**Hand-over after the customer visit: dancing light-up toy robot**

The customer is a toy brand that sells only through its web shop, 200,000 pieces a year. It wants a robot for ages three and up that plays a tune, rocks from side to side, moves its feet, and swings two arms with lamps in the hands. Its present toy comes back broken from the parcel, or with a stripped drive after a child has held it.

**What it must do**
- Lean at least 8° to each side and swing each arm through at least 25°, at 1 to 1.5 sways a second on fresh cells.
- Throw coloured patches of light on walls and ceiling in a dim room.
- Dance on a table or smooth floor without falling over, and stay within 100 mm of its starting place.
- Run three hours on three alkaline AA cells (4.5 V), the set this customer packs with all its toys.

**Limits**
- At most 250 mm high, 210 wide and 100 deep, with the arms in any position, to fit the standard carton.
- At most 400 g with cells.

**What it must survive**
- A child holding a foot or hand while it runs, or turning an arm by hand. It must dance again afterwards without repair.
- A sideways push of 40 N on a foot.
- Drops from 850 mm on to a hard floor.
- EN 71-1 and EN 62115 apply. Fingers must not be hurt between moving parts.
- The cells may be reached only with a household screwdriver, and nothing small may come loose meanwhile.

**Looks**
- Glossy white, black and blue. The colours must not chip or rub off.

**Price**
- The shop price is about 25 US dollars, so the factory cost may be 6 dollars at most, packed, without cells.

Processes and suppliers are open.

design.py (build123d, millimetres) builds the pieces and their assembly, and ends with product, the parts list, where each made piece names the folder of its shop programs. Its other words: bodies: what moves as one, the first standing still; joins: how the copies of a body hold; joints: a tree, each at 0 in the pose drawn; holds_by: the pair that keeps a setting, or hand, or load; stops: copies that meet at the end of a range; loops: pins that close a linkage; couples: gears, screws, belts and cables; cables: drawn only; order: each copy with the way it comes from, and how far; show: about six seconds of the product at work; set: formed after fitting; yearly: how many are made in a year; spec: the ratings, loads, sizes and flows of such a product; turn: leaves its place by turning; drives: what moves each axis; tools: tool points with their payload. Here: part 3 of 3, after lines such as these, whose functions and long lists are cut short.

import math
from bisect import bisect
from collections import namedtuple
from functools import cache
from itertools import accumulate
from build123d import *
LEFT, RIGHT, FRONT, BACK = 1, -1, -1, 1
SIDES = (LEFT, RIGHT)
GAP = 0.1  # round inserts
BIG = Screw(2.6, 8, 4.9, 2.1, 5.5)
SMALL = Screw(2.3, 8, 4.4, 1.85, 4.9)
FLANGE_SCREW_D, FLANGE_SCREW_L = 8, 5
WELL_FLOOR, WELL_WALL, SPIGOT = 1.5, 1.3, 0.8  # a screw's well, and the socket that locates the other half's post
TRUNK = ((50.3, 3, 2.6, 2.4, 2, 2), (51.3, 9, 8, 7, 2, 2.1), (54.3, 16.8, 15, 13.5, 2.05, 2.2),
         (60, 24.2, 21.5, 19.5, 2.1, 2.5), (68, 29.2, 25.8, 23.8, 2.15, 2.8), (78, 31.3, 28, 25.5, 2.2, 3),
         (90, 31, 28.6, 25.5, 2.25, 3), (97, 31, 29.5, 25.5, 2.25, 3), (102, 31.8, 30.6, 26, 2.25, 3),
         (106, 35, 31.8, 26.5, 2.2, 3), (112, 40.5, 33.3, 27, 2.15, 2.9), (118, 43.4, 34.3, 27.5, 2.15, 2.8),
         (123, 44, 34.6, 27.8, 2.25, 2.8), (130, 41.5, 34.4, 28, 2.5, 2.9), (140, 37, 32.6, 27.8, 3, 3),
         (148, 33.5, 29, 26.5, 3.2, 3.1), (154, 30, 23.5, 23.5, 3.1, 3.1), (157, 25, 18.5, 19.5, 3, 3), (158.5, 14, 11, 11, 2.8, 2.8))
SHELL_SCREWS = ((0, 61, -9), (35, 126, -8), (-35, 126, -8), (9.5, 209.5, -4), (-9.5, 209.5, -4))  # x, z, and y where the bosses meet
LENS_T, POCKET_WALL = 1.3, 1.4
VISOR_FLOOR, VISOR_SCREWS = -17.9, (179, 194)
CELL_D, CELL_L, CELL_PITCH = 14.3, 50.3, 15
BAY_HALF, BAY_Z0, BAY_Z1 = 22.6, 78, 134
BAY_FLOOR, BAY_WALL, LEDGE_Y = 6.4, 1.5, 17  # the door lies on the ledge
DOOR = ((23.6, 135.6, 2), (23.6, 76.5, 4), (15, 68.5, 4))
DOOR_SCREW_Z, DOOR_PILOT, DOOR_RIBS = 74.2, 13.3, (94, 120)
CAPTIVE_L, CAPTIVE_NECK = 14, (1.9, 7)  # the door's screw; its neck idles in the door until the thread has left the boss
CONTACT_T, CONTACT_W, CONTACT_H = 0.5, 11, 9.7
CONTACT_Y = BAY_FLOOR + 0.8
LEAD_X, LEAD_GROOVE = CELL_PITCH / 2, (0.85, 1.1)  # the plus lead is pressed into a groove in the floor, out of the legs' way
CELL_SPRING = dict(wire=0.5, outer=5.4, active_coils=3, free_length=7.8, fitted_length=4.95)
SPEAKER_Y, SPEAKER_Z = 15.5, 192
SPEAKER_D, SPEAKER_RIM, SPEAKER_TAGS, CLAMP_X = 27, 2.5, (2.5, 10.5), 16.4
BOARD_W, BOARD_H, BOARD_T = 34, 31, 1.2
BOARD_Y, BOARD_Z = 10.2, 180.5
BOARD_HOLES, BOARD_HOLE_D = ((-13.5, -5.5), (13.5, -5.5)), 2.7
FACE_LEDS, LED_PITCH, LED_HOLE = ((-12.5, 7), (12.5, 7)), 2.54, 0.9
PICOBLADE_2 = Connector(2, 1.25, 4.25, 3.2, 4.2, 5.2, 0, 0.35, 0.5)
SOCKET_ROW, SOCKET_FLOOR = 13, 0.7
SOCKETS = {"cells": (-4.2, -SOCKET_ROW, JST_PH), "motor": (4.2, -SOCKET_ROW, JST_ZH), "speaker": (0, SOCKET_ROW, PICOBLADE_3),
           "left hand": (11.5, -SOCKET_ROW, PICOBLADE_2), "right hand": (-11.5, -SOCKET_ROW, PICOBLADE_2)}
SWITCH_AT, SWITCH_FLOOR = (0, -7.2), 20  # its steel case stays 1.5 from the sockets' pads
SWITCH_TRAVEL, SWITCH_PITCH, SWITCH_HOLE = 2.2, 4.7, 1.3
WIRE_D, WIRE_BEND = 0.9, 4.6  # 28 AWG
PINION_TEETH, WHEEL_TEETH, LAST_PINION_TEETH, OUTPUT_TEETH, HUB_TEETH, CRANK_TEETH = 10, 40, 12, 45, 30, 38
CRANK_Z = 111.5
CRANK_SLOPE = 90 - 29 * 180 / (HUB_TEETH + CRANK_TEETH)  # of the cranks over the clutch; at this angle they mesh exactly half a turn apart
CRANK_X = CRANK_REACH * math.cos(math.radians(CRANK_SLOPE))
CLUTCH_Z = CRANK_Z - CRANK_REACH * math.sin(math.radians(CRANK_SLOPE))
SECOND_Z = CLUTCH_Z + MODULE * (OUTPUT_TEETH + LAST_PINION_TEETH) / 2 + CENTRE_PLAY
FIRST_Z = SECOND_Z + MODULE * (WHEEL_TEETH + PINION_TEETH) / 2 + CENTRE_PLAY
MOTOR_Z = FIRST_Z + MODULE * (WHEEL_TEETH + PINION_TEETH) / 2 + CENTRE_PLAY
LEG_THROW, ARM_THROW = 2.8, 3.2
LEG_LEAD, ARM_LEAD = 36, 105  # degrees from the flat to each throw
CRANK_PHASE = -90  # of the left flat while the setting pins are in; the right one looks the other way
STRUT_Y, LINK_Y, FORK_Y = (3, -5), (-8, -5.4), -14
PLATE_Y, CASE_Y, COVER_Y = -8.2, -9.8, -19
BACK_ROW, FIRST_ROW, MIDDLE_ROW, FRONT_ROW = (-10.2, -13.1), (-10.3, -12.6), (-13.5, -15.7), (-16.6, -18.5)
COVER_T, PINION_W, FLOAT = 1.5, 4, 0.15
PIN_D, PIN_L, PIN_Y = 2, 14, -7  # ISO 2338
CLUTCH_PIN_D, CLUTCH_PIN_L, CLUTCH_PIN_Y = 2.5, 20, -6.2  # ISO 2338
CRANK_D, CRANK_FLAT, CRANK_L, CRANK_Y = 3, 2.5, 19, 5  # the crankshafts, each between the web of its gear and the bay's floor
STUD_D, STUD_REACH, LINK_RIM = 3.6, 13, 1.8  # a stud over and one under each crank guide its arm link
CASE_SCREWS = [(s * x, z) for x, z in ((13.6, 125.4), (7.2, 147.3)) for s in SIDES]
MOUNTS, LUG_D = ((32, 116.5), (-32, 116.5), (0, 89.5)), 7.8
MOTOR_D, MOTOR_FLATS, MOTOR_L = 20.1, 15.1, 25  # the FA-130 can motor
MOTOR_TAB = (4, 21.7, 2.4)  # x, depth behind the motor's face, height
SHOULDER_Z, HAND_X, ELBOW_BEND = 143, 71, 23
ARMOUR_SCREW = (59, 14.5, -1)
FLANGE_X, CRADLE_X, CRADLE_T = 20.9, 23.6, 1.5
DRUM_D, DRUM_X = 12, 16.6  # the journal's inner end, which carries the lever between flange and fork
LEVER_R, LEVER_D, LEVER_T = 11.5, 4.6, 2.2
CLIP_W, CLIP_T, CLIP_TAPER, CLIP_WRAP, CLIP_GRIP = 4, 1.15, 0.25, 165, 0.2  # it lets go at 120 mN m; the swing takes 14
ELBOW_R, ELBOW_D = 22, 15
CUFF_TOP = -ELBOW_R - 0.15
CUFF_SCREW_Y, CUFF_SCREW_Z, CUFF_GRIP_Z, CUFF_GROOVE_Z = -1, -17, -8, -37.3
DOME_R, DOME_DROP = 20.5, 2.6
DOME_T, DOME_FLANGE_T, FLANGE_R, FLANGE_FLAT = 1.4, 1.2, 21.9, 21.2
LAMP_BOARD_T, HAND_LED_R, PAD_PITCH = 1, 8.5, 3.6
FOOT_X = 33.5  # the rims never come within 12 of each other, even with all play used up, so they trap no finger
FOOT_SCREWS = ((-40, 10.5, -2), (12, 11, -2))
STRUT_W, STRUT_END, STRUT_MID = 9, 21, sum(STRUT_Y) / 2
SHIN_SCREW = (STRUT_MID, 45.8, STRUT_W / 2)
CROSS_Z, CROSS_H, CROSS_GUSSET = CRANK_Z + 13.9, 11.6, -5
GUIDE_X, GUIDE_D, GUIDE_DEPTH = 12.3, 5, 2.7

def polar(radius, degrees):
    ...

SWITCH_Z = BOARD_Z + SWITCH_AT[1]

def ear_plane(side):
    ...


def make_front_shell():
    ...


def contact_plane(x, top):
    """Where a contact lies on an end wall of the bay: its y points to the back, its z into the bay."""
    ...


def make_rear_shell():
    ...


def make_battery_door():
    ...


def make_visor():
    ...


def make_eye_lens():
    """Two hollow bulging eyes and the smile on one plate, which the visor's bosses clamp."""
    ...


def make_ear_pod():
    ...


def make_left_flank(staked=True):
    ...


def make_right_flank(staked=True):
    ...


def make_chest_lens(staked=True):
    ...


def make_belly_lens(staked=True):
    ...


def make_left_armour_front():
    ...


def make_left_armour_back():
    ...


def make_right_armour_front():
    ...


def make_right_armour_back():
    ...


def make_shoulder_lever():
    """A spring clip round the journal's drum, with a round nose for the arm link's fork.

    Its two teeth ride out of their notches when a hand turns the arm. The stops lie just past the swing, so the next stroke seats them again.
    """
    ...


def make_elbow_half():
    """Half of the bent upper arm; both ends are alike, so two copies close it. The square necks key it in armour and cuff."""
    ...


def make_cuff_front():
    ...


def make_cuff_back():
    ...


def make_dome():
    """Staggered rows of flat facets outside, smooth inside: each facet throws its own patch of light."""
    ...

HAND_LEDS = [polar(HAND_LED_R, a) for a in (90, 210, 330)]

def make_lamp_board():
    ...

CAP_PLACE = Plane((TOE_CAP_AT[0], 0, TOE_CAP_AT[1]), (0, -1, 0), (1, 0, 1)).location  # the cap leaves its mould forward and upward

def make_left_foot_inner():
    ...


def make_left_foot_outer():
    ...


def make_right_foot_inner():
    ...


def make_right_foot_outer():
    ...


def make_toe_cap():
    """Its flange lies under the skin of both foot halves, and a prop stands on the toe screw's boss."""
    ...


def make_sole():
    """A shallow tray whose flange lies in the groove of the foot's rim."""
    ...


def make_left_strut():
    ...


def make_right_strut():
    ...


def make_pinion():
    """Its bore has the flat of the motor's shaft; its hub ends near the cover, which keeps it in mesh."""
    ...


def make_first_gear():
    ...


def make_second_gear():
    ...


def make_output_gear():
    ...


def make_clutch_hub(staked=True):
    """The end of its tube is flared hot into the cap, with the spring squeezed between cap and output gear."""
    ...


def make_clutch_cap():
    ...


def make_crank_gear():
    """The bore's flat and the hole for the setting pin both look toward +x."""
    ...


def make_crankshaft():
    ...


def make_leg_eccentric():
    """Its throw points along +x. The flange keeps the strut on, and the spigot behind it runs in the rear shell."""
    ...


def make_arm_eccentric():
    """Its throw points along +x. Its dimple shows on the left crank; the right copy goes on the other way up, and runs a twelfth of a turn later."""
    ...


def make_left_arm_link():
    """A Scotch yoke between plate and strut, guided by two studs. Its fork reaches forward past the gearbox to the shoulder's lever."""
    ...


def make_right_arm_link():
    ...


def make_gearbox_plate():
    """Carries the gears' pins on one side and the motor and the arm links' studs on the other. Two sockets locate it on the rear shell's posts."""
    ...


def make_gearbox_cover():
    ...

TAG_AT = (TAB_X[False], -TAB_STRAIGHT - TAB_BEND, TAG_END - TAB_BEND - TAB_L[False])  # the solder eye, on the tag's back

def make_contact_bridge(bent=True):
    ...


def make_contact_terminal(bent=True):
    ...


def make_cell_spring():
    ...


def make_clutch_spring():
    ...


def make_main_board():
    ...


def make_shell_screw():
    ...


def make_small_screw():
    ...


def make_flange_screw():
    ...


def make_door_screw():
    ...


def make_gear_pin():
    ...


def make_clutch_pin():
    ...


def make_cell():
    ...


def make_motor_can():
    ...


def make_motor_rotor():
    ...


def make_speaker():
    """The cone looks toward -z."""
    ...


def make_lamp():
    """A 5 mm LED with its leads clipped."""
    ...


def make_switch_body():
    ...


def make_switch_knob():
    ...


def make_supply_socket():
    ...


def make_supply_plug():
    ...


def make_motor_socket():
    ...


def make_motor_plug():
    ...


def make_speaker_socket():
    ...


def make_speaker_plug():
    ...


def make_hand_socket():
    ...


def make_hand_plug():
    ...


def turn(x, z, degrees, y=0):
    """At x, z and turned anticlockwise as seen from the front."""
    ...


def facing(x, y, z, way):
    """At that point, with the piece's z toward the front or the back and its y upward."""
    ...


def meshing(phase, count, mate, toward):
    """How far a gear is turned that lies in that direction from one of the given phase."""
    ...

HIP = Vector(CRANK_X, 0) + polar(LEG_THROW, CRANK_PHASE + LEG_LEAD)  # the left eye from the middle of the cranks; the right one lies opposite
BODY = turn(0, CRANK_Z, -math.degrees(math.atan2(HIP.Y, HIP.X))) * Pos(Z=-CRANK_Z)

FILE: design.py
HUB_PHASE = meshing(CRANK_PHASE, CRANK_TEETH, HUB_TEETH, 180 + CRANK_SLOPE)
SECOND_PHASE = meshing(HUB_PHASE, OUTPUT_TEETH, LAST_PINION_TEETH, 90)
FIRST_PHASE = meshing(SECOND_PHASE, WHEEL_TEETH, PINION_TEETH, 90)
PINION_PHASE = meshing(FIRST_PHASE, WHEEL_TEETH, PINION_TEETH, 90)
ARM_PHASE = {s: s * (CRANK_PHASE + ARM_LEAD) for s in SIDES}
LIFT = {s: polar(ARM_THROW, ARM_PHASE[s])[1] for s in SIDES}
LINK_MIDDLE, ECCENTRIC_MIDDLE = sum(LINK_Y) / 2, (LINK_Y[0] + STRUT_Y[1] - FLOAT) / 2

OUTPUT = BODY * turn(0, CLUTCH_Z, HUB_PHASE)
CRANK = {s: BODY * turn(s * CRANK_X, CRANK_Z, s * CRANK_PHASE) for s in SIDES}
MOTOR = BODY * facing(0, PLATE_Y, MOTOR_Z, FRONT)
BOARD = BODY * facing(0, BOARD_Y, BOARD_Z, FRONT)
SWITCH = BODY * facing(SWITCH_AT[0], BOARD_Y, SWITCH_Z, BACK)
SPEAKER = BODY * facing(0, SPEAKER_Y, SPEAKER_Z, FRONT)
SOCKET = {name: BOARD * Pos(x, y, BOARD_T) for name, (x, y, kind) in SOCKETS.items()}
LEG = {s: Pos(X=s * (HIP.length - CRANK_X)) for s in SIDES}
FOOT = {s: LEG[s] * Pos(s * FOOT_X, 0, 0) * Rot(Z=90) for s in SIDES}
ARM = {s: BODY * Pos(Z=SHOULDER_Z) * Rot(X=-math.degrees(math.asin(LIFT[s] / LEVER_R))) for s in SIDES}
FOREARM = {s: ARM[s] * Rot(X=-ELBOW_BEND) for s in SIDES}
ELBOW = {s: FOREARM[s] * Pos(s * (HAND_X - ELBOW_R), 0, -ELBOW_R) * Rot(Y=45 * (s - 1)) for s in SIDES}
ELBOW_OVER = Location((0, 0, 0), (1, 0, 1), 180)
HAND = {s: FOREARM[s] * Pos(s * HAND_X, 0, CUFF_TOP) for s in SIDES}
LAMP_BOARD = {s: HAND[s] * Pos(Z=CUFF_GROOVE_Z + DOME_FLANGE_T + LAMP_BOARD_T) * Rot(X=180) for s in SIDES}
CELLS = ((-CELL_PITCH, True), (0, False), (CELL_PITCH, True))  # x, and whether the minus pole is at the top
CELL_AXIS = BAY_FLOOR + CELL_D / 2 - CONTACT_Y
TERMINAL = {"plus": BODY * contact_plane(CELL_PITCH, False).location, "minus": BODY * contact_plane(-CELL_PITCH, True).location}
SPRING_SEATS = [contact_plane(x, top).location * Pos(0, CELL_AXIS, CONTACT_T) for x, top in CELLS]


def cell_place(seat, top):
    return BODY * Pos((seat * Pos(Z=CELL_SPRING["fitted_length"])).position) * Rot(X=180 * top)


def foot_screws(side):
    return [FOOT[side] * facing(x, side * (y + WELL_FLOOR), z, side) for x, z, y in (*FOOT_SCREWS, SHIN_SCREW)]


if __name__ == "__main__":
    shell_screw, small_screw, flange_screw = make_shell_screw(), make_small_screw(), make_flange_screw()
    ear_pod, elbow_half, cuff_front, cuff_back, dome = make_ear_pod(), make_elbow_half(), make_cuff_front(), make_cuff_back(), make_dome()
    lamp_board, lamp, toe_cap, sole = make_lamp_board(), make_lamp(), make_toe_cap(), make_sole()
    crank_gear, crankshaft, hand_socket, hand_plug = make_crank_gear(), make_crankshaft(), make_hand_socket(), make_hand_plug()
    leg_eccentric, arm_eccentric, shoulder_lever = make_leg_eccentric(), make_arm_eccentric(), make_shoulder_lever()
    gear_pin, cell, cell_spring = make_gear_pin(), make_cell(), make_cell_spring()
    contact_bridge, contact_terminal = make_contact_bridge(), make_contact_terminal()
    assembly = Compound(children=[
        BODY * make_rear_shell(),  # Rear shell-1
        BODY * make_front_shell(),  # Front shell-1
        BODY * make_battery_door(),  # Battery door-1
        BODY * make_visor(),  # Visor-1
        BODY * make_eye_lens(),  # Eye lens-1
        BODY * make_chest_lens(),  # Chest lens-1
        BODY * make_belly_lens(),  # Belly lens-1
        BODY * make_left_flank(),  # Left flank-1
        BODY * make_right_flank(),  # Right flank-1
        *[BODY * ear_plane(s).location * ear_pod for s in SIDES],  # Ear pod
        ARM[LEFT] * make_left_armour_front(),  # Left armour front-1
        ARM[LEFT] * make_left_armour_back(),  # Left armour back-1
        ARM[RIGHT] * make_right_armour_front(),  # Right armour front-1
        ARM[RIGHT] * make_right_armour_back(),  # Right armour back-1
        *[ARM[s] * Plane((s * (FLANGE_X - GAP), 0, 0), (0, -1, 0), (-s, 0, 0)).location * shoulder_lever for s in SIDES],  # Shoulder lever
        *[ELBOW[s] * way * elbow_half for s in SIDES for way in (Pos(), ELBOW_OVER)],  # Elbow half
        *[HAND[s] * cuff_front for s in SIDES],  # Cuff front
        *[HAND[s] * cuff_back for s in SIDES],  # Cuff back
        *[HAND[s] * Pos(Z=CUFF_GROOVE_Z) * dome for s in SIDES],  # Dome
        *[LAMP_BOARD[s] * lamp_board for s in SIDES],  # Lamp board
        *[LAMP_BOARD[s] * Pos(*at, LAMP_BOARD_T) * lamp for s in SIDES for at in HAND_LEDS],  # Hand lamp
        *[ARM[s] * facing(s * ARMOUR_SCREW[0], ARMOUR_SCREW[2] + WELL_FLOOR, ARMOUR_SCREW[1], BACK) * small_screw for s in SIDES],  # Armour screw
        *[HAND[s] * facing(0, CUFF_SCREW_Y + WELL_FLOOR, CUFF_SCREW_Z, BACK) * small_screw for s in SIDES],  # Cuff screw
        LEG[LEFT] * make_left_strut(),  # Left strut-1
        LEG[RIGHT] * make_right_strut(),  # Right strut-1
        FOOT[LEFT] * make_left_foot_inner(),  # Left foot inner-1
        FOOT[LEFT] * make_left_foot_outer(),  # Left foot outer-1
        FOOT[RIGHT] * make_right_foot_inner(),  # Right foot inner-1
        FOOT[RIGHT] * make_right_foot_outer(),  # Right foot outer-1
        *[FOOT[s] * CAP_PLACE * toe_cap for s in SIDES],  # Toe cap
        *[FOOT[s] * sole for s in SIDES],  # Sole
        *[place * small_screw for s in SIDES for place in foot_screws(s)],  # Foot screw
        BODY * make_gearbox_plate(),  # Gearbox plate-1
        BODY * make_gearbox_cover(),  # Gearbox cover-1
        MOTOR * make_motor_can(),  # Motor can-1
        MOTOR * Rot(Z=PINION_PHASE) * make_motor_rotor(),  # Motor rotor-1
        BODY * turn(0, MOTOR_Z, PINION_PHASE) * make_pinion(),  # Pinion-1
        BODY * turn(0, FIRST_Z, FIRST_PHASE) * make_first_gear(),  # First gear-1
        BODY * turn(0, SECOND_Z, SECOND_PHASE) * make_second_gear(),  # Second gear-1
        OUTPUT * make_output_gear(),  # Output gear-1
        OUTPUT * make_clutch_hub(),  # Clutch hub-1
        OUTPUT * facing(0, MIDDLE_ROW[1], 0, FRONT) * make_clutch_spring(),  # Clutch spring-1
        OUTPUT * make_clutch_cap(),  # Clutch cap-1
        *[BODY * facing(0, PIN_Y, z, FRONT) * gear_pin for z in (FIRST_Z, SECOND_Z)],  # Gear pin
        BODY * facing(0, CLUTCH_PIN_Y, CLUTCH_Z, FRONT) * make_clutch_pin(),  # Clutch pin-1
        *[CRANK[s] * crank_gear for s in SIDES],  # Crank gear
        *[CRANK[s] * facing(0, CRANK_Y, 0, FRONT) * crankshaft for s in SIDES],  # Crankshaft
        *[CRANK[s] * turn(0, 0, LEG_LEAD) * leg_eccentric for s in SIDES],  # Leg eccentric
        *[CRANK[s] * turn(0, 0, s * ARM_LEAD, ECCENTRIC_MIDDLE) * Rot(X=90 * (1 - s)) * arm_eccentric for s in SIDES],  # Arm eccentric
        BODY * Pos(Z=LIFT[LEFT]) * make_left_arm_link(),  # Left arm link-1
        BODY * Pos(Z=LIFT[RIGHT]) * make_right_arm_link(),  # Right arm link-1
        *[BODY * facing(x, COVER_Y - COVER_T, z, FRONT) * small_screw for x, z in CASE_SCREWS],  # Case screw
        *[BODY * facing(x, CASE_Y, z, FRONT) * shell_screw for x, z in MOUNTS],  # Mount screw
        *[BODY * facing(x, y + WELL_FLOOR, z, BACK) * shell_screw for x, z, y in SHELL_SCREWS],  # Shell screw
        *[BODY * facing(0, VISOR_FLOOR + POCKET_WALL, z, BACK) * shell_screw for z in VISOR_SCREWS],  # Visor screw
        BODY * facing(0, LEDGE_Y + WELL_FLOOR, DOOR_SCREW_Z, BACK) * make_door_screw(),  # Door screw-1
        *[place * contact_terminal for place in TERMINAL.values()],  # Contact terminal
        *[BODY * contact_plane(s * CELL_PITCH / 2, s == LEFT).location * contact_bridge for s in SIDES],  # Contact bridge
        *[BODY * seat * cell_spring for seat in SPRING_SEATS],  # Cell spring
        *[cell_place(seat, top) * cell for seat, (x, top) in zip(SPRING_SEATS, CELLS)],  # Cell
        SPEAKER * make_speaker(),  # Speaker-1
        *[SPEAKER * Pos(X=s * CLAMP_X) * flange_screw for s in SIDES],  # Speaker screw
        BOARD * make_main_board(),  # Main board-1
        *[BOARD * Pos(*at, BOARD_T) * small_screw for at in BOARD_HOLES],  # Board screw
        *[BOARD * Pos(*at, BOARD_T) * lamp for at in FACE_LEDS],  # Face lamp
        SOCKET["cells"] * make_supply_socket(),  # Supply socket-1
        SOCKET["cells"] * make_supply_plug(),  # Supply plug-1
        SOCKET["motor"] * make_motor_socket(),  # Motor socket-1
        SOCKET["motor"] * make_motor_plug(),  # Motor plug-1
        SOCKET["speaker"] * make_speaker_socket(),  # Speaker socket-1
        SOCKET["speaker"] * make_speaker_plug(),  # Speaker plug-1
        *[SOCKET[name] * hand_socket for name in ("left hand", "right hand")],  # Hand socket
        *[SOCKET[name] * hand_plug for name in ("left hand", "right hand")],  # Hand plug
        SWITCH * make_switch_body(),  # Switch body-1
        SWITCH * Pos(X=SWITCH_TRAVEL / 2) * make_switch_knob(),  # Switch knob-1
    ])


# ---------------------------------------------------------------- the product

def point(frame, *at):
    return [round(v, 3) for v in (frame * Pos(*at)).position]


def heading(frame, *way):
    return [round(v, 5) for v in ((frame * Pos(*way)).position - frame.position).normalized()]


def copies(name, *numbers):
    return [f"{name}-{k}" for k in numbers]


def moulded(material, finish, *names, **words):
    return {name: {"folder": name.lower().replace(" ", "_"), "material": material, "finish": finish, **words} for name in names}


def put(names, frame=None, way=None, travel=30):
    return {"put": [names] if isinstance(names, str) else names, **({"from": heading(frame, *way), "travel": travel} if way else {})}


NAMES = {LEFT: "left", RIGHT: "right"}
COPY = {LEFT: 1, RIGHT: 2}
AHEAD, BEHIND, SHAFTS = (0, -1, 0), (0, 1, 0), [0, -1, 0]
MOTOR_NAME = "brushed DC can motor, size FA-130 with D shaft, 4.5 V, 0.3 A, stall 0.7 A"
SWITCH_NAME = "slide switch SS12D10, 125 V 3 A"
CONNECTORS = {"Supply": ("JST PH", "B2B-PH-K", "PHR-2", 2, 0.15), "Motor": ("JST ZH", "B2B-ZR", "ZHR-2", 1, 0.07),  # header, plug, amperes, grams
              "Speaker": ("Molex PicoBlade", "53047-0310", "51021-0300", 1, 0.08), "Hand": ("Molex PicoBlade", "53047-0210", "51021-0200", 1, 0.06)}
SOCKET_COPIES, PLUG_COPIES = ([*(f"{name} {part}-1" for name in CONNECTORS), f"Hand {part}-2"] for part in ("socket", "plug"))


def special_screw(name, d, length, grams, neck=0):
    return {"bought": f"{name} screw for plastics {d} x {length}", "material": "steel", "finish": "zinc steel", "grams": grams,
            "threads": [{"male": True, "d": d, "pitch": -1, "from": [0, 0, -neck], "to": [0, 0, -length]}]}


def arm_copies(side):
    k, name = COPY[side], NAMES[side].capitalize()
    return [f"{name} armour front-1", f"{name} armour back-1", *copies("Elbow half", 2 * k - 1, 2 * k),
            *copies("Hand lamp", 3 * k - 2, 3 * k - 1, 3 * k),
            *(f"{piece}-{k}" for piece in ("Cuff front", "Cuff back", "Dome", "Lamp board", "Armour screw", "Cuff screw", "Shoulder lever"))]


def leg_copies(side):
    k, name = COPY[side], NAMES[side].capitalize()
    return [f"{name} strut-1", f"{name} foot inner-1", f"{name} foot outer-1", f"Toe cap-{k}", f"Sole-{k}",
            *copies("Foot screw", 3 * k - 2, 3 * k - 1, 3 * k)]


def arm_steps(side):
    k, name, hand = COPY[side], NAMES[side], HAND[side]
    return [{"group": f"{name} lamp", "steps": [put(f"Lamp board-{k}"), put(copies("Hand lamp", 3 * k - 2, 3 * k - 1, 3 * k), hand, (0, 0, -1), 10),
                                                put(f"Dome-{k}", hand, (0, 0, -1), 15)]},
            {"group": f"{name} arm", "steps": [
                put(f"Cuff front-{k}"), put(f"@{name} lamp", hand, BEHIND, 50),
                put(f"Elbow half-{2 * k}", hand, BEHIND), put(f"Elbow half-{2 * k - 1}", hand, BEHIND), put(f"Cuff back-{k}", hand, BEHIND, 50),
                put(f"Cuff screw-{k}", hand, BEHIND),
                put(f"{name.capitalize()} armour front-1", ARM[side], AHEAD, 60), put(f"{name.capitalize()} armour back-1", ARM[side], BEHIND, 50),
                put(f"Armour screw-{k}", ARM[side], BEHIND), put(f"Shoulder lever-{k}", ARM[side], (-side, 0, 0), 10)]}]


def leg_steps(side):
    k, name, inward = COPY[side], NAMES[side].capitalize(), (FOOT[side], (0, side, 0), 50)
    return {"group": f"{NAMES[side]} leg", "steps": [
        put(f"{name} foot outer-1"), put(f"Toe cap-{k}", *inward), put(f"Sole-{k}", *inward), put(f"{name} strut-1", *inward),
        put(f"{name} foot inner-1", *inward), put(copies("Foot screw", 3 * k - 2, 3 * k - 1, 3 * k), *inward)]}


def limb_joints(side):
    name, x = NAMES[side], side * CRANK_X
    chain = (("crank", "trunk", f"{name} crank", point(BODY, x, CASE_Y, CRANK_Z)),
             ("hip", f"{name} crank", f"{name} leg", point(LEG[side], x, STRUT_MID, CRANK_Z)))
    if side == RIGHT:  # the right foot stands, and carries the trunk
        chain = [(joint, moves, on, at) for joint, on, moves, at in chain[::-1]]
    return [*({"name": f"{name} {joint}", "type": "hinge", "on": on, "moves": moves, "at": at, "axis": SHAFTS} for joint, on, moves, at in chain),
            {"name": f"{name} link", "type": "slide", "on": "trunk", "moves": f"{name} link", "at": point(BODY, x, LINK_MIDDLE, CRANK_Z + STUD_REACH),
             "axis": heading(BODY, 0, 0, 1)},
            {"name": f"{name} shoulder", "type": "hinge", "on": "trunk", "moves": f"{name} arm", "at": point(BODY, side * CRADLE_X, 0, SHOULDER_Z),
             "axis": heading(BODY, -1, 0, 0)}]


def limb_loops(side):
    name, x, throw = NAMES[side], side * CRANK_X, polar(ARM_THROW, ARM_PHASE[side])
    return [{"type": "slot", "between": [f"{NAMES[-side]} leg", f"{name} leg"], "axis": SHAFTS, "along": [1, 0, 0],
             "at": point(LEG[side], side * GUIDE_X, STRUT_MID + side * GUIDE_DEPTH / 2, CROSS_Z)},
            {"type": "slot", "between": [f"{name} link", f"{name} crank"], "at": point(BODY, x + throw[0], LINK_MIDDLE, CRANK_Z + throw[1]),
             "axis": SHAFTS, "along": heading(BODY, 1, 0, 0)},
            {"type": "slot", "between": [f"{name} link", f"{name} arm"], "at": point(ARM[side], side * (FLANGE_X - GAP - CLIP_W / 2), -LEVER_R, 0),
             "axis": heading(BODY, 1, 0, 0), "along": [0, 1, 0]}]


def wire(colour, *stations):
    """Stations: body, frame, point, direction."""
    return {"d": WIRE_D, "finish": f"{colour} plastic",
            "through": [[body, point(frame, *at), heading(frame, *way)] for body, frame, at, way in stations]}


def from_plug(name, pole):
    """Through the plug, and round a bend toward the neck or, for the speaker, toward the crown."""
    kind, way = SOCKETS[name][2], 1 if name == "speaker" else -1
    lane, top = pole * (kind.ways - 1) * kind.pitch / 2, kind.mated
    stations = (((lane, 0, SOCKET_FLOOR / 2), (0, 0, 1)), ((lane, 0, top), (0, 0, 1)), ((lane, way * WIRE_BEND, top + WIRE_BEND), (0, way, 0)))
    return [("trunk", SOCKET[name], *station) for station in stations]


def inside(*stations):
    return [("trunk", BODY, *station) for station in stations]


def hand_wire(side, pole):
    """Down the neck, along the shoulder's axis, where it only twists, round the elbow, and past the cuff's screw."""
    arm, name, lane, bend = f"{NAMES[side]} arm", f"{NAMES[side]} hand", pole * PICOBLADE_2.pitch / 2, polar(ELBOW_R, 45)[0]
    return wire(POLES[pole], *from_plug(name, pole),
                *inside(((side * 12.3 + lane, -0.6, 156), (0.1 * side, 0, -1)), ((side * 13.1 + lane, -0.2, 148), (0.15 * side, 0, -1))),
                *((arm, ARM[side], (side * x, 0, side * lane), (side, 0, 0)) for x in (DRUM_X + 2, HAND_X - ELBOW_R)),
                (arm, FOREARM[side], (side * (HAND_X - ELBOW_R + bend) + lane / 1.4, 0, bend - ELBOW_R + side * lane / 1.4), (side, 0, -1)),
                (arm, HAND[side], (lane, 0, -2), (0, 0, -1)),
                (arm, HAND[side], (pole * 2, 0, CUFF_GRIP_Z), (0.4 * pole, 0, -1)),
                (arm, HAND[side], (pole * 5.5, 0, CUFF_SCREW_Z), (0, 0, -1)),
                (arm, LAMP_BOARD[side], (pole * PAD_PITCH / 2, 0, 0), (0, 0, 1)))


def motor_wire(pole):
    x, depth, high = MOTOR_TAB
    return wire(POLES[pole], *from_plug("motor", pole), *inside(((2.5 + 2 * pole, 4, 157.5), (pole - 1, 3, -0.4))),
                ("trunk", MOTOR, (pole * x, MOTOR_FLATS / 2 + high - 1, 0.15 - depth), (0, 0, -1)))


def speaker_wire(pole):
    x, z = SPEAKER_TAGS
    return wire(POLES[pole], *from_plug("speaker", pole), *inside(((pole * 1.5, 4, SPEAKER_Z + z), (0, 1, 0))),
                ("trunk", SPEAKER, (pole * x, z, 0.4), (0, 0, -1)))

def cell_wires():
    """The minus wire goes straight down to its tag. The plus wire runs down its groove and enters its tag from behind."""
    groove = BAY_FLOOR - BAY_WALL + LEAD_GROOVE[1] - WIRE_D / 2
    minus = (((-6.8, 0.5, 158), (-0.6, 1, -0.4)), ((-11.5, 6, 155), (-0.7, 0.8, -0.8)), ((-13.8, 9.3, 146), (0, 0, -1)))
    plus = (((1.5, -3.6, 158.3), (1, 0, 0)), ((7.5, 2, 157.5), (0.7, 1, -0.3)), ((12, 5.5, 151), (0.2, 0.1, -1)), ((11.3, groove, 142.5), (-0.5, 0, -1)),
            ((LEAD_X, groove, BAY_Z1 + 1.5), (0, 0, -1)), ((LEAD_X, groove, BAY_Z0 - 1.5), (0, 0, -1)),
            ((6, 9, 72), (-0.1, 1, -0.35)), ((9.7, 12.8, 71.3), (1, 0, 0)), ((13.5, 9, 71.3), (0, -1, 0)))
    return [wire(POLES[pole], *from_plug("cells", pole), *inside(*way), ("trunk", TERMINAL[name], TAG_AT, (0, -1, 0)))
            for pole, name, way in ((-1, "minus", minus), (1, "plus", plus))]


POLES = {1: "red", -1: "black"}
ON_TRUNK = {  # by their count
    1: ("Rear shell", "Front shell", "Battery door", "Visor", "Eye lens", "Chest lens", "Belly lens", "Left flank", "Right flank",
        "Gearbox plate", "Gearbox cover", "Motor can", "Clutch pin", "Door screw", "Speaker", "Main board", "Switch body"),
    2: ("Ear pod", "Gear pin", "Visor screw", "Contact terminal", "Contact bridge", "Speaker screw", "Board screw", "Face lamp"),
    3: ("Mount screw", "Cell spring", "Cell"),
    4: ("Case screw",),
    5: ("Shell screw",),
}

product = {
    "name": "Dancing light-up toy robot",
    "yearly": 200000,
    "pieces": {
        **moulded("ABS", "white plastic", "Rear shell", "Front shell", "Battery door", "Cuff front", "Cuff back",
                  "Left armour front", "Left armour back", "Right armour front", "Right armour back",
                  "Left strut", "Right strut", "Left foot inner", "Left foot outer", "Right foot inner", "Right foot outer", "Sole"),
        **moulded("ABS", "black plastic", "Visor", "Ear pod", "Elbow half", "Toe cap", "Gearbox plate", "Gearbox cover"),
        **moulded("ABS", "black plastic", "Left flank", "Right flank", set=True),
        **moulded("PC", "#1428c8 plastic", "Chest lens", "Belly lens", set=True),
        **moulded("acetal (POM)", "white plastic", "Clutch hub", set=True),
        **moulded("PC", "#2846e6 plastic", "Eye lens"),
        **moulded("PC", "clear", "Dome"),
        **moulded("acetal (POM)", "white plastic", "Pinion", "Second gear", "Clutch cap", "Leg eccentric", "Arm eccentric"),
        **moulded("acetal (POM)", "white plastic", "Shoulder lever", flexible=True),
        **moulded("PA6", "#ece6d2 plastic", "First gear", "Output gear", "Crank gear", "Left arm link", "Right arm link"),
        "Crankshaft": {"folder": "crankshaft", "material": "free-cutting steel 11SMnPb30", "finish": "steel"},
        "Contact terminal": {"folder": "contact_terminal", "material": "steel DC01", "finish": "nickel", "set": True},
        "Contact bridge": {"folder": "contact_bridge", "material": "steel DC01", "finish": "nickel", "set": True},
        "Cell spring": {"folder": "cell_spring", "material": "spring steel", "finish": "nickel"},
        "Clutch spring": {"folder": "clutch_spring", "material": "spring steel", "finish": "steel"},
        "Main board": {"folder": "main_board", "material": "FR4", "finish": "green plastic"},
        "Lamp board": {"folder": "lamp_board", "material": "FR4", "finish": "#8a3a32 plastic"},
        **{f"{name} screw": {"bought": f"TAPPING {BIG.d}x{BIG.length}"} for name in ("Shell", "Mount", "Visor")},
        **{f"{name} screw": {"bought": f"TAPPING {SMALL.d}x{SMALL.length}"} for name in ("Armour", "Cuff", "Foot", "Case", "Board")},
        "Speaker screw": special_screw("flange-head", SMALL.d, FLANGE_SCREW_L, 0.45),
        "Door screw": special_screw("necked captive", BIG.d, CAPTIVE_L, 0.6, CAPTIVE_NECK[1]),
        "Gear pin": {"bought": f"ISO2338 {PIN_D}x{PIN_L}"},
        "Clutch pin": {"bought": f"ISO2338 {CLUTCH_PIN_D}x{CLUTCH_PIN_L}"},
        "Cell": {"bought": "CELL AA"},
        "Motor can": {"bought": MOTOR_NAME, "material": "steel", "finish": "zinc steel", "grams": 16},
        "Motor rotor": {"bought": MOTOR_NAME, "material": "steel", "finish": "steel", "grams": 0.9},
        "Speaker": {"bought": "mylar speaker 27 mm, 8 ohm 0.25 W", "material": "steel", "finish": "zinc steel", "grams": 5},
        "Hand lamp": {"bought": "self-flashing red, green and blue LED, 5 mm, 3 V 20 mA", "material": "epoxy", "finish": "clear", "grams": 0.3},
        "Face lamp": {"bought": "blue LED, 5 mm, 3 V 20 mA", "material": "epoxy", "finish": "clear", "grams": 0.3},
        **{f"{name} socket": {"bought": f"{series} header {header}, {amperes} A", "material": "PA6", "finish": "#ece6d2 plastic", "grams": grams}
           for name, (series, header, housing, amperes, grams) in CONNECTORS.items()},
        **{f"{name} plug": {"bought": f"{series} plug {housing}, {amperes} A", "material": "PA6", "finish": "white plastic", "grams": grams}
           for name, (series, header, housing, amperes, grams) in CONNECTORS.items()},
        "Switch body": {"bought": SWITCH_NAME, "material": "steel", "finish": "nickel", "grams": 0.7},
        "Switch knob": {"bought": SWITCH_NAME, "material": "acetal (POM)", "finish": "black plastic", "grams": 0.15},
    },
    "bodies": {
        **{f"{NAMES[s]} leg": leg_copies(s) for s in (RIGHT, LEFT)},
        "trunk": [f"{name}-{k + 1}" for count, names in ON_TRUNK.items() for name in names for k in range(count)] + SOCKET_COPIES + PLUG_COPIES,
        "rotor": ["Motor rotor-1", "Pinion-1"],
        "first gear": ["First gear-1"],
        "second gear": ["Second gear-1"],
        "output": ["Output gear-1", "Clutch hub-1", "Clutch spring-1", "Clutch cap-1"],
        **{f"{NAMES[s]} crank": [f"{piece}-{COPY[s]}" for piece in ("Crank gear", "Crankshaft", "Leg eccentric", "Arm eccentric")] for s in SIDES},
        **{f"{NAMES[s]} link": [f"{NAMES[s].capitalize()} arm link-1"] for s in SIDES},
        **{f"{NAMES[s]} arm": arm_copies(s) for s in SIDES},
        "knob": ["Switch knob-1"],
    },
    "joins": [
        *([f"{name}-1", "Front shell-1", "stake"] for name in ("Chest lens", "Belly lens", "Left flank", "Right flank")),
        ["Motor can-1", "Gearbox plate-1", "press"],  # a tube of the rear shell stands behind it
        ["Pinion-1", "Motor rotor-1", "press"],
        ["Clutch hub-1", "Clutch cap-1", "stake"],
        # A lever's teeth carry the torque, and flange and fork keep it on; the grip of its jaws only takes out play
        *([f"Shoulder lever-{COPY[s]}", f"{NAMES[s].capitalize()} armour {half}-1", "clamp"] for s in SIDES for half in ("front", "back")),
        *([f"{piece}-{k}", f"Crankshaft-{k}", "press"] for piece in ("Crank gear", "Leg eccentric", "Arm eccentric") for k in (1, 2)),
        # A contact's tab is bent over, not upset
        *([f"Contact {kind}-{k}", "Rear shell-1", "stake"] for kind in ("terminal", "bridge") for k in (1, 2)),
        ["Cell spring-1", "Contact terminal-2", "solder"],
        ["Cell spring-2", "Contact bridge-2", "solder"],
        ["Cell spring-3", "Contact bridge-1", "solder"],
        *([f"Hand lamp-{k}", f"Lamp board-{(k + 2) // 3}", "solder"] for k in range(1, 7)),
        *([copy, "Main board-1", "solder"] for copy in ("Switch body-1", *copies("Face lamp", 1, 2), *SOCKET_COPIES)),
        *([*pair, "press"] for pair in zip(PLUG_COPIES, SOCKET_COPIES)),  # a friction lock, which a hand undoes
    ],
    # The cranks set the ranges: the trunk rocks 9.7 degrees each way, the feet spread 11.2, each link slides 3.2, each arm swings 16 degrees.
    "joints": [
        *(joint for s in (RIGHT, LEFT) for joint in limb_joints(s)),
        {"name": "dance", "type": "hinge", "on": "trunk", "moves": "output", "at": point(BODY, 0, MIDDLE_ROW[0], CLUTCH_Z), "axis": SHAFTS},
        *({"name": name, "type": "hinge", "on": "trunk", "moves": name, "at": point(BODY, 0, BACK_ROW[1], z), "axis": SHAFTS}
          for name, z in (("second gear", SECOND_Z), ("first gear", FIRST_Z), ("rotor", MOTOR_Z))),
        {"name": "switch", "type": "slide", "on": "trunk", "moves": "knob", "at": point(SWITCH, SWITCH_TRAVEL / 2, 0, 3),
         "axis": heading(SWITCH, -1, 0, 0), "range": [0, SWITCH_TRAVEL], "holds_by": ["Switch knob-1", "Switch body-1"]},
    ],
    "stops": [{"joint": "switch", "at": at, "between": ["Switch knob-1", "Switch body-1"]} for at in (0, SWITCH_TRAVEL)],
    "loops": [loop for s in SIDES for loop in limb_loops(s)],
    "couples": [
        {"follows": "second gear", "drive": "dance", "ratio": -OUTPUT_TEETH / LAST_PINION_TEETH, "between": ["Second gear-1", "Output gear-1"]},
        {"follows": "first gear", "drive": "second gear", "ratio": -WHEEL_TEETH / PINION_TEETH, "between": ["First gear-1", "Second gear-1"]},
        {"follows": "rotor", "drive": "first gear", "ratio": -WHEEL_TEETH / PINION_TEETH, "between": ["Pinion-1", "First gear-1"]},
        *({"follows": f"{NAMES[s]} crank", "drive": "dance", "ratio": -s * HUB_TEETH / CRANK_TEETH, "between": [f"Crank gear-{COPY[s]}", "Clutch hub-1"]}
          for s in SIDES),
    ],
    # The motor gives 0.7 mN m at 5,400 rpm and 2 at stall, through 60:1 at 64%; the clutch sets the peak
    "drives": [{"joint": "dance", "by": ["Motor can-1", "Motor rotor-1"], "rated": 0.027, "peak": 0.04, "speed": 540, "brake": False}],
    # The hands hold nothing: the points are those of the lamps' domes
    "tools": [{"on": f"Dome-{COPY[s]}", "at": point(HAND[s], 0, 0, CUFF_GROOVE_Z - DOME_DROP - DOME_R), "payload_kg": 0} for s in SIDES],
    # One rail: three AA cells, 4.5 V, by the "cells" lead, through the resettable fuse, the polarity guard Q1 and the switch
    # It carries 0.45 A on average and 0.7 A while the clutch slips; the fuse holds 0.75 A and trips at 1.5
    # Motor: 0.2 A on average, 0.45 A while the clutch slips and 0.7 A at a start, from the bridge Q3 to Q6 (4 A) by the "motor" lead
    # The voice chip reads the rail's voltage and pulses this bridge to 3.8 V on average while the cells give more
    # Speaker: 8 ohm, 0.11 A on average and 0.25 A at most, from the voice chip's DAC through the transistor Q7 by the "speaker" lead
    # Hand lamps: 40 mA a hand, from the transistor Q2 by the two "hand" leads, which pass the neck, the hollow journals and the elbows
    # Face lamps: 22 mA, on the board, from Q2 too. There are no brakes, encoders or sensors; the switch is the stop and cuts everything
    "cables": [*cell_wires(), *(lead(pole) for lead in (motor_wire, speaker_wire) for pole in POLES),
               *(hand_wire(s, pole) for s in SIDES for pole in POLES)],
    "order": [
        *(step for s in SIDES for step in arm_steps(s)),
        *(leg_steps(s) for s in SIDES),
        {"group": "motor", "steps": [put(["Motor can-1", "Motor rotor-1"])]},
        {"group": "clutch", "steps": [put("Clutch hub-1"),
                                      *(put(name, BODY, AHEAD, 15) for name in ("Output gear-1", "Clutch spring-1", "Clutch cap-1"))]},
        {"group": "works", "steps": [
            put("Gearbox plate-1"), put(["Gear pin-1", "Gear pin-2", "Clutch pin-1"], BODY, AHEAD),
            put("@motor", BODY, BEHIND), put("Pinion-1", BODY, AHEAD),
            put(copies("Crank gear", 1, 2), BODY, AHEAD),  # onto the jig's two setting pins, which stand through the plate until the cover is shut
            put("@clutch", BODY, AHEAD),
            put("First gear-1", BODY, AHEAD), put("Second gear-1", BODY, AHEAD),
            put("Gearbox cover-1", BODY, AHEAD), put(copies("Case screw", 1, 2, 3, 4), BODY, AHEAD),
            *(put(copies(name, 1, 2), BODY, BEHIND, 35) for name in ("Crankshaft", "Arm eccentric")),
            put(["Left arm link-1", "Right arm link-1"], BODY, BEHIND, 45),
            *(put(f"@{NAMES[s]} leg", BODY, BEHIND, 80) for s in SIDES), put(copies("Leg eccentric", 1, 2), BODY, BEHIND)]},
        {"group": "board", "steps": [put("Main board-1"), put([*SOCKET_COPIES, *copies("Face lamp", 1, 2)], BODY, AHEAD, 10),
                                     put(["Switch body-1", "Switch knob-1"], BODY, BEHIND, 10)]},
        {"group": "front", "steps": [
            put("Front shell-1"), put(["Chest lens-1", "Belly lens-1", "Left flank-1", "Right flank-1", "Eye lens-1"], BODY, AHEAD, 45),
            put("Visor-1", BODY, AHEAD), put(copies("Visor screw", 1, 2), BODY, BEHIND)]},
        *({"group": f"contact {k}", "steps": [put(plate), put(f"Cell spring-{k}", BODY * SPRING_SEATS[k - 1], (0, 0, 1), 10)]}
          for k, plate in enumerate(("Contact terminal-2", "Contact bridge-2", "Contact bridge-1"), 1)),
        put("Rear shell-1"),
        *(put(name, frame, (0, 1, 0)) for name, frame in (("Contact terminal-1", TERMINAL["plus"]),
                                                          *((f"@contact {k}", BODY * SPRING_SEATS[k - 1]) for k in (1, 2, 3)))),
        put("Speaker-1", BODY, AHEAD), put(copies("Speaker screw", 1, 2), BODY, AHEAD),
        put("@board", BODY, AHEAD, 40), put(copies("Board screw", 1, 2), BODY, AHEAD),
        *(put(f"@{NAMES[s]} arm", BODY, AHEAD, 60) for s in SIDES),
        put("@works", BODY, AHEAD, 60), put(copies("Mount screw", 1, 2, 3), BODY, AHEAD),
        put(PLUG_COPIES, BODY, AHEAD, 20), put(copies("Ear pod", 1, 2), BODY, AHEAD, 40),
        put("@front", BODY, AHEAD, 70), put(copies("Shell screw", 1, 2, 3, 4, 5), BODY, BEHIND, 45),
        put(copies("Cell", 1, 2, 3), BODY, BEHIND),
        {**put("Battery door-1", BODY, BEHIND),
         "turn": {"at": point(BODY, 0, max(row[3] for row in TRUNK), DOOR[0][1]), "axis": heading(BODY, 1, 0, 0), "angle": 12}},
        put("Door screw-1", BODY, BEHIND),  # it cuts its way through the door, and hangs there by its neck from then on
    ],
    # Switched on, the cranks run three whole turns each way: the trunk rocks, the arms swing, and the feet slide apart and together on flat soles.
    # On a floor the lighter foot slides, so the toy shuffles sideways
    "show": [{"move": {"switch": SWITCH_TRAVEL}, "light": True, "seconds": 0.4},
             *({"move": {"dance": turns * 360 * CRANK_TEETH / HUB_TEETH}, "light": True, "seconds": 2.6, "steady": True} for turns in (3, 0))],
    "spec": {"grams": 357, "size": [195, 80, 220], "volts": 4.5, "run_hours": 3},
}
